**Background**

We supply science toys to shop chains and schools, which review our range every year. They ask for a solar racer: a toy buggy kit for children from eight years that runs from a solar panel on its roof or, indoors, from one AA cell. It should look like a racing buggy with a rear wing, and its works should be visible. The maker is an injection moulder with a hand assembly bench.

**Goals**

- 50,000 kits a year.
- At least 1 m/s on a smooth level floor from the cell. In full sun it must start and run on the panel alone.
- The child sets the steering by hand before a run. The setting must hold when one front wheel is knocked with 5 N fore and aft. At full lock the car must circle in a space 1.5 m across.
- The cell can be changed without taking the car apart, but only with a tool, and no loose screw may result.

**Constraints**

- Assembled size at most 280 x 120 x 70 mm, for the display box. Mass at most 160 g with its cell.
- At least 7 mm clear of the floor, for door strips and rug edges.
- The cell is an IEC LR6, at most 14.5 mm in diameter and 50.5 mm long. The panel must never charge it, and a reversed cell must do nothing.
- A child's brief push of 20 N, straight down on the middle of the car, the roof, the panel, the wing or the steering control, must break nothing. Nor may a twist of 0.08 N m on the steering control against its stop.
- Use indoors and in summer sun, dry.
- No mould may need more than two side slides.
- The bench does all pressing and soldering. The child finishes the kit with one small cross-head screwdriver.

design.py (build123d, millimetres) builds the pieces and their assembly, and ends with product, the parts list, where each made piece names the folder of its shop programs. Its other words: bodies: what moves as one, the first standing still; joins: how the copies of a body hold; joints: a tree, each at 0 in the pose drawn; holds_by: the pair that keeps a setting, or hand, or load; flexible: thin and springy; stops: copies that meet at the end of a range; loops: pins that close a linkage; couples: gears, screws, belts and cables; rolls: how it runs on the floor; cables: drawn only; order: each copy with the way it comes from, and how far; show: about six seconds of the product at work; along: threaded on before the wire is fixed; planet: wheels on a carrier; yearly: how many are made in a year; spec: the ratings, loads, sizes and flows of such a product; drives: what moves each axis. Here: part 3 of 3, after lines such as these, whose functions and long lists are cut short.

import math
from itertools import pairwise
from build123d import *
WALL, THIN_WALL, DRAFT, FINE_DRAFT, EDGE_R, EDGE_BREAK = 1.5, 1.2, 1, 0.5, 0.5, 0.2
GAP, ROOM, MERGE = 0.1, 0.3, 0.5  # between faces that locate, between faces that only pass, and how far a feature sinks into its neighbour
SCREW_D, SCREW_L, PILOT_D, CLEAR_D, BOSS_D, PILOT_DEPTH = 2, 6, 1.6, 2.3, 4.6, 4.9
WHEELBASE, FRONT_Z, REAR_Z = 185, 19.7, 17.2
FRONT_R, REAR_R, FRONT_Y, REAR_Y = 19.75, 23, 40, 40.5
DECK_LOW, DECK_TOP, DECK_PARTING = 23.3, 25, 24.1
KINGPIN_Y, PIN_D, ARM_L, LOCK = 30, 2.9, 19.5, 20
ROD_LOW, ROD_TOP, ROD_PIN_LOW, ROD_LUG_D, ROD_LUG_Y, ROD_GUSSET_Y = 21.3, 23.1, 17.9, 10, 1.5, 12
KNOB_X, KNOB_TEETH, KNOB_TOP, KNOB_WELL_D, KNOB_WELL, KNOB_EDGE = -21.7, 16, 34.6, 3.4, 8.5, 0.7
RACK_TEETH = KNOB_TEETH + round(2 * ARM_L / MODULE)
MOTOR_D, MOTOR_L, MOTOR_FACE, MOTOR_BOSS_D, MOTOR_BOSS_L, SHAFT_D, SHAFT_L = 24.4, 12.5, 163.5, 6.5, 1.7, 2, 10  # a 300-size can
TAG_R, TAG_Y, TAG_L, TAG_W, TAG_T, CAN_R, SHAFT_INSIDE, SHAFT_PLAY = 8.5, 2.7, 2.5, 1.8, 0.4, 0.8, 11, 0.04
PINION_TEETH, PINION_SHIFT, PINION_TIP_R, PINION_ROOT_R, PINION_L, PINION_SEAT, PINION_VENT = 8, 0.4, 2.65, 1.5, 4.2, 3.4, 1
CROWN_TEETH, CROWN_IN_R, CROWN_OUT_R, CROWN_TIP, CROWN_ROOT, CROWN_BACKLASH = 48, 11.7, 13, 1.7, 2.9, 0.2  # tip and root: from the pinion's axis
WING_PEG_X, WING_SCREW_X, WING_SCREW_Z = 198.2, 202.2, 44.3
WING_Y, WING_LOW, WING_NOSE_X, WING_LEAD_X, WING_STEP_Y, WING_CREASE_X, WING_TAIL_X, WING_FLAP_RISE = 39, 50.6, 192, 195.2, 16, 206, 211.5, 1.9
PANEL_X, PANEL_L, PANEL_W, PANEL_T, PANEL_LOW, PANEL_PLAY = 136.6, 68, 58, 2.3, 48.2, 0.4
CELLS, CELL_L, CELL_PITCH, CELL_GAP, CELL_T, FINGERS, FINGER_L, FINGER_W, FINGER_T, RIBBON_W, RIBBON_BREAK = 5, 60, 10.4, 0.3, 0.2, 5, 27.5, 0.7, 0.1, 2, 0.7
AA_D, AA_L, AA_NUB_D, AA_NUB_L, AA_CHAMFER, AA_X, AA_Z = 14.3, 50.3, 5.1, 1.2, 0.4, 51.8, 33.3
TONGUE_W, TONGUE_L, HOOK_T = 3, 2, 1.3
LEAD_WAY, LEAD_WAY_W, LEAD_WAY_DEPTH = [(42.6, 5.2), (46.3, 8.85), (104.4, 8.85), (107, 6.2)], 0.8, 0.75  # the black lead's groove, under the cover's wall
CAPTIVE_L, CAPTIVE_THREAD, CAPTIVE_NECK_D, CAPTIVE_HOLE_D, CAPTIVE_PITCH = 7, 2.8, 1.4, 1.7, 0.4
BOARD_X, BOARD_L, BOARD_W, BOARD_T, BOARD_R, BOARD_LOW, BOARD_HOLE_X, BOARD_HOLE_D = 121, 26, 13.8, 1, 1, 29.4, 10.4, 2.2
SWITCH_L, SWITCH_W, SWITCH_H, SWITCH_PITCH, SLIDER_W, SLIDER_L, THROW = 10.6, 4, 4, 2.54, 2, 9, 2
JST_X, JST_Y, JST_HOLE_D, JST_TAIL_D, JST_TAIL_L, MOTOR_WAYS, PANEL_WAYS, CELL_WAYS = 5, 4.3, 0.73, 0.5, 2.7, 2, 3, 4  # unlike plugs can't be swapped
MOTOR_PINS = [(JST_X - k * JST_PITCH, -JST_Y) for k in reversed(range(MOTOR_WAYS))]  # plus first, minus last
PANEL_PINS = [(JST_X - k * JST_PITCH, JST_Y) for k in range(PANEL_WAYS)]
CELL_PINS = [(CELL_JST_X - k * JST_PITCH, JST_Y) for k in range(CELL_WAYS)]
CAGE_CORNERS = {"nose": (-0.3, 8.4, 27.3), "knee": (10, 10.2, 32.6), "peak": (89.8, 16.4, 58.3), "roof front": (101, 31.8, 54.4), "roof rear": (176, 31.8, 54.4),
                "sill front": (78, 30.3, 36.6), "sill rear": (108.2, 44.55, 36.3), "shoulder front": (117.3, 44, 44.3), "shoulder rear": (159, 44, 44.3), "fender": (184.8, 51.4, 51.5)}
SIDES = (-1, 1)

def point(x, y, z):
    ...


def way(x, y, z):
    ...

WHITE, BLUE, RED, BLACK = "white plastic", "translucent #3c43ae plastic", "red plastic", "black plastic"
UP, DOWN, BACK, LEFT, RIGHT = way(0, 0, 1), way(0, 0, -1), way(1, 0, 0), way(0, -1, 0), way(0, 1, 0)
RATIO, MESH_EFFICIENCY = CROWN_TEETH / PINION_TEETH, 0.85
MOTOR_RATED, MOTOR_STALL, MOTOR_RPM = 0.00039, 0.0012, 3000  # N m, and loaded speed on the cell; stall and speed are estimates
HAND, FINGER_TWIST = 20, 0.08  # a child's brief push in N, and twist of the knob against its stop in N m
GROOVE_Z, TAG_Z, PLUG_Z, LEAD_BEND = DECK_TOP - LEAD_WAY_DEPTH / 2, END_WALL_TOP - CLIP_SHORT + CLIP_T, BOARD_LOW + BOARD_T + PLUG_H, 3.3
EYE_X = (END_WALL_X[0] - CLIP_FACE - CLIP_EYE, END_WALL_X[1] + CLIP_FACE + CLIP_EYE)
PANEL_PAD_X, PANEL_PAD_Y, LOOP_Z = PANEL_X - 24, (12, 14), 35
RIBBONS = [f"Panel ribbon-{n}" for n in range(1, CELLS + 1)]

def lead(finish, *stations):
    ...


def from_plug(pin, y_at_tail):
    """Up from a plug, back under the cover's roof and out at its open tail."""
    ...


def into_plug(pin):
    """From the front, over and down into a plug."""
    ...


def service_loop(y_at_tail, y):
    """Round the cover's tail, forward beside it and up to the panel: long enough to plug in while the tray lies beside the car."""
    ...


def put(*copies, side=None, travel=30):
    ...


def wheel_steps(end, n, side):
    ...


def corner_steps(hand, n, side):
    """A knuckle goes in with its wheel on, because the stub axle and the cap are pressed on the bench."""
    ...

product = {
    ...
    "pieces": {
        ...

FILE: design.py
        "Four-way socket": {"bought": "JST ZH header B4B-ZR, 1 A", "material": "PA6", "finish": WHITE, "grams": 0.1},
        "Four-way plug": {"bought": "JST ZH plug ZHR-4, 1 A", "material": "PA6", "finish": WHITE, "grams": 0.1},
        "Screw": {"bought": "TAPPING 2x6"},
        "Door screw": {"bought": "captive pan head screw M2 x 7, cross recess, reduced shank", "material": "steel", "finish": "zinc steel", "grams": 0.24,
                       "threads": [{"male": True, "d": SCREW_D, "pitch": CAPTIVE_PITCH, "from": [0, 0, CAPTIVE_THREAD - CAPTIVE_L], "to": [0, 0, -CAPTIVE_L]}]},
        "Door insert": {"bought": "INSERT M2x3"},
        "Washer": {"bought": "ISO7089 M2.5"},
        "Friction ring": {"bought": "O-ring 4 x 1.5, silicone 70 Shore A", "material": "silicone", "finish": "white rubber", "grams": 0.04}},
    "bodies": {
        "frame": ["Chassis-1"],
        "left knuckle": ["Left knuckle-1", "Stub axle-1", "Hub cap-1"],
        "right knuckle": ["Right knuckle-1", "Stub axle-2", "Hub cap-2"],
        "tie rod": ["Tie rod-1"],
        "knob": ["Steering knob-1", "Friction ring-1", "Washer-1", "Screw-1"],
        "left wheel": ["Front wheel-1", "Front tyre-1"],
        "right wheel": ["Front wheel-2", "Front tyre-2"],
        "axle": ["Rear axle-1", "Crown gear-1", "Rear wheel-1", "Rear wheel-2", "Rear tyre-1", "Rear tyre-2"],
        "rotor": ["Motor shaft-1", "Pinion-1"],
        "slider": ["Switch slider-1"]},
    "joins": [
        *[[f"{end} tyre-{n}", f"{end} wheel-{n}", "press"] for end in ("Front", "Rear") for n in (1, 2)],  # stretched over the lugs onto the rim
        *[[f"Stub axle-{n}", part, "press"] for n, side in ((1, "Left"), (2, "Right")) for part in (f"{side} knuckle-1", f"Hub cap-{n}")],
        ["Pinion-1", "Motor shaft-1", "press"], ["Crown gear-1", "Rear axle-1", "press"],
        *[[f"Rear wheel-{n}", "Rear axle-1", "press"] for n in (1, 2)],
        *[[half, part, "clamp"] for part in ("Motor-1", "Axle bush-1", "Axle bush-2") for half in ("Drive case-1", "Drive cover-1")],
        *[[f"Wing strut-{n}", "Drive case-1", "snap"] for n in (1, 2)], ["Cage-1", "Chassis-1", "snap"],
        ["Solar panel-1", "Panel tray-1", "glue"],  # double-sided tape on the ledge
        *[[f"Cell contact-{n}", "Chassis-1", "clamp"] for n in (1, 2)],
        ["Door insert-1", "Chassis-1", "press"],  # heat-set
        ["Cell spring-1", "Cell contact-1", "solder"], *[[ribbon, "Solar panel-1", "solder"] for ribbon in RIBBONS],
        *[[part, "Switch board-1", "solder"] for part in ("Switch-1", "Two-way socket-1", "Three-way socket-1", "Four-way socket-1")],
        *[[f"{ways}-way plug-1", f"{ways}-way socket-1", "press"] for ways in ("Two", "Three", "Four")]],  # held by their contacts and friction lock
    "joints": [
        {"name": "steering", "type": "hinge", "on": "frame", "moves": "left knuckle", "at": point(0, -KINGPIN_Y, FRONT_Z), "axis": UP, "range": [-LOCK, LOCK]},
        {"name": "right kingpin", "type": "hinge", "on": "frame", "moves": "right knuckle", "at": point(0, KINGPIN_Y, FRONT_Z), "axis": UP},
        {"name": "tie rod pin", "type": "hinge", "on": "left knuckle", "moves": "tie rod", "at": point(-ARM_L, -KINGPIN_Y, FRONT_Z), "axis": UP},
        {"name": "steering knob", "type": "hinge", "on": "tie rod", "moves": "knob", "at": point(KNOB_X, 0, ROD_LOW), "axis": UP, "holds_by": ["Friction ring-1", "Tie rod-1"]},
        {"name": "front left wheel", "type": "hinge", "on": "left knuckle", "moves": "left wheel", "at": point(0, -FRONT_Y, FRONT_Z), "axis": LEFT},
        {"name": "front right wheel", "type": "hinge", "on": "right knuckle", "moves": "right wheel", "at": point(0, FRONT_Y, FRONT_Z), "axis": LEFT},
        {"name": "rear axle", "type": "hinge", "on": "frame", "moves": "axle", "at": point(WHEELBASE, 0, REAR_Z), "axis": LEFT},
        {"name": "motor", "type": "hinge", "on": "frame", "moves": "rotor", "at": point(MOTOR_FACE, 0, REAR_Z), "axis": BACK},
        {"name": "selector", "type": "slide", "on": "frame", "moves": "slider", "at": point(BOARD_X, 0, DECK_TOP), "axis": BACK, "range": [-THROW, THROW]}],
    "loops": [{"between": ["tie rod", "right knuckle"], "at": point(-ARM_L, KINGPIN_Y, FRONT_Z), "axis": UP}],
    "couples": [
        {"follows": "motor", "drive": "rear axle", "ratio": RATIO, "between": ["Pinion-1", "Crown gear-1"]},
        {"follows": "steering knob", "drive": "steering", "ratio": -(RACK_TEETH - KNOB_TEETH) / KNOB_TEETH, "between": ["Steering knob-1", "Chassis-1"], "planet": True}],
    "stops": [
        *[{"joint": "steering", "at": side * LOCK, "between": ["Steering knob-1", "Chassis-1"]} for side in SIDES],
        *[{"joint": "selector", "at": side * THROW, "between": ["Switch slider-1", "Switch-1"]} for side in SIDES]],
    "drives": [{"joint": "rear axle", "by": ["Motor-1", "Motor shaft-1"], "rated": MOTOR_RATED * RATIO * MESH_EFFICIENCY, "peak": MOTOR_STALL * RATIO * MESH_EFFICIENCY, "speed": MOTOR_RPM * 6 / RATIO, "brake": False}],
    "rolls": {"along": [-1, 0, 0], "wheels": [["front left wheel", "Front tyre-1"], ["front right wheel", "Front tyre-2"], ["rear axle", "Rear tyre-1", "Rear tyre-2"]], "driven_by": "rear axle"},
    # Rails: the panel gives 2.5 V at 190 mA in full sun, the AA cell 1.5 V; the motor draws 145 mA rated and 0.4 A stalled.
    # The selector feeds the motor from the cell (forward), from the panel (back) or from neither (the stop); it never joins the two. All negatives meet on the board.
    # The cell's leads are soldered to the contacts' tags on the bench and end in the four-way plug, behind which a resettable fuse of 0.5 A lies in the positive;
    # the motor's go to the two-way plug and the panel's to the three-way plug.
    "cables": [
        lead(BLACK, ((EYE_X[0], 0, TAG_Z), (-0.2, 1, 0.3)), ((*LEAD_WAY[0], DECK_TOP + GAP), (0.5, 0.7, -0.6)), ((LEAD_WAY[1][0] + 2, LEAD_WAY[1][1], GROOVE_Z), (1, 0, 0)),
             ((LEAD_WAY[2][0] - 2, LEAD_WAY[2][1], GROOVE_Z), (1, 0, 0)), ((LEAD_WAY[3][0] - 1, LEAD_WAY[3][1] + 0.8, DECK_TOP + GAP), (0.6, -0.7, 0.6)), ((*LEAD_WAY[3], AA_Z), (0, 0, 1)), *into_plug(CELL_PINS[-1])),
        lead(RED, ((EYE_X[1], 0, TAG_Z), (0, 0, 1)), ((EYE_X[1] + LEAD_BEND, 0, PLUG_Z), (1, 0, 0.8)), *into_plug(CELL_PINS[0])),
        lead(RED, *from_plug(MOTOR_PINS[0], -TAG_Y), ((MOTOR_FACE - MOTOR_L - TAG_L, TAG_Y, REAR_Z + TAG_R), (1, 0.2, -1))),
        lead(BLACK, *from_plug(MOTOR_PINS[-1], -JST_Y), ((MOTOR_FACE - MOTOR_L - TAG_L, -TAG_Y, REAR_Z + TAG_R), (1, 0, -1))),
        *[lead(finish, *from_plug(pin, y), *service_loop(y, pad)) for finish, pin, y, pad in zip((RED, BLACK), (PANEL_PINS[0], PANEL_PINS[-1]), (JST_Y, TAG_Y), PANEL_PAD_Y)]],
    "order": [
        put("Chassis-1"), put("Door insert-1", side=DOWN),
        {"group": "tie rod", "steps": [put("Tie rod-1"), put("Steering knob-1", side=UP), put("Friction ring-1", side=DOWN), put("Washer-1", side=DOWN), put("Screw-1", side=DOWN)]},
        put("@tie rod", side=DOWN), *corner_steps("Left", 1, LEFT), *corner_steps("Right", 2, RIGHT), put("Steering plate-1", side=DOWN), put("Screw-2", "Screw-3", side=DOWN),
        {"group": "motor", "steps": [put("Motor-1", "Motor shaft-1"), put("Pinion-1", side=BACK)]},
        {"group": "axle", "steps": [put("Rear axle-1"), put("Crown gear-1", side=LEFT, travel=60)]},
        {"group": "drive", "steps": [
            put("Drive case-1"), put("@axle", side=DOWN), {"put": ["@motor"], "path": [way(WHEELBASE - CROWN_OUT_R - GAP - MOTOR_FACE - SHAFT_L + PINION_SEAT - PINION_L, 0, 0), way(0, 0, -30)]},
            put("Axle bush-1", side=LEFT), put("Axle bush-2", side=RIGHT), put("Drive cover-1", side=DOWN), put("Screw-4", "Screw-5", "Screw-6", "Screw-7", side=DOWN)]},
        put("@drive", side=DOWN), put("Screw-8", "Screw-9", "Screw-17", "Screw-18", side=DOWN), *wheel_steps("Rear", 1, LEFT), *wheel_steps("Rear", 2, RIGHT),
        {"group": "negative contact", "steps": [put("Cell contact-1"), put("Cell spring-1", side=BACK)]},
        put("@negative contact", side=UP), put("Cell contact-2", side=UP),
        {"group": "board", "steps": [put("Switch board-1"), put("Switch-1", "Switch slider-1", side=DOWN), put("Two-way socket-1", "Three-way socket-1", "Four-way socket-1", side=UP)]},
        put("@board", side=UP), put("Screw-10", "Screw-11", side=UP), put("Two-way plug-1", "Four-way plug-1", side=UP),
        # The panel's plug is passed down through the tray before the panel is taped in, and is plugged in while the tray lies beside the car
        {"group": "roof panel", "steps": [put("Panel tray-1"), put("Solar panel-1", *RIBBONS, side=UP)]}, put("Three-way plug-1", side=UP),
        {"put": ["Cell cover-1"], "path": [way(-TONGUE_L, 0, 0), way(0, 0, 30)]}, put("Screw-12", side=UP),
        put("Wing strut-1", "Wing strut-2", side=UP), put("Wing-1", side=UP), put("Screw-15", "Screw-16", side=DOWN),
        put("@roof panel", side=UP), put("Screw-13", "Screw-14", side=DOWN), put("Cage-1", side=UP, travel=45),
        # The cell is changed from below; the screw stays in the door, and the rest of the car stays shut
        put("Cell-1", side=DOWN), {"put": ["Cell door-1"], "path": [way(-TONGUE_L - GAP, 0, 0), way(0, 0, -30)]}, put("Door screw-1", side=DOWN)],
    "show": [
        {"move": {"steering": LOCK}, "seconds": 0.8}, {"move": {"steering": -LOCK}, "seconds": 1.2}, {"move": {"steering": 0}, "seconds": 0.8},
        {"move": {"selector": THROW}, "seconds": 0.4}, {"move": {"rear axle": 720}, "seconds": 3, "steady": True}, {"move": {"selector": 0}, "seconds": 0.4}],
    "spec": {"size": [250, 104, 62], "grams": 120, "volts": 1.5, "watts": 0.22,
             "loads": [{"on": "Chassis-1", "newtons": HAND, "way": DOWN, "at": point(AA_X + AA_L / 2, 0, DECK_TOP)},
                       {"on": "Cage-1", "newtons": HAND, "way": DOWN, "at": point(CAGE_CORNERS["peak"][0], 0, CAGE_CORNERS["peak"][2])},
                       {"on": "Wing-1", "newtons": HAND, "way": DOWN, "at": point(WING_SCREW_X, 0, WING_LOW + THIN_WALL)},
                       {"on": "Solar panel-1", "newtons": HAND, "way": DOWN, "at": point(PANEL_X + CELL_L / 2, 0, PANEL_LOW + PANEL_T)},
                       {"on": "Steering knob-1", "newtons": HAND, "way": DOWN, "at": point(KNOB_X, 0, KNOB_TOP)},
                       {"joint": "steering knob", "newton_metres": FINGER_TWIST}]},
}
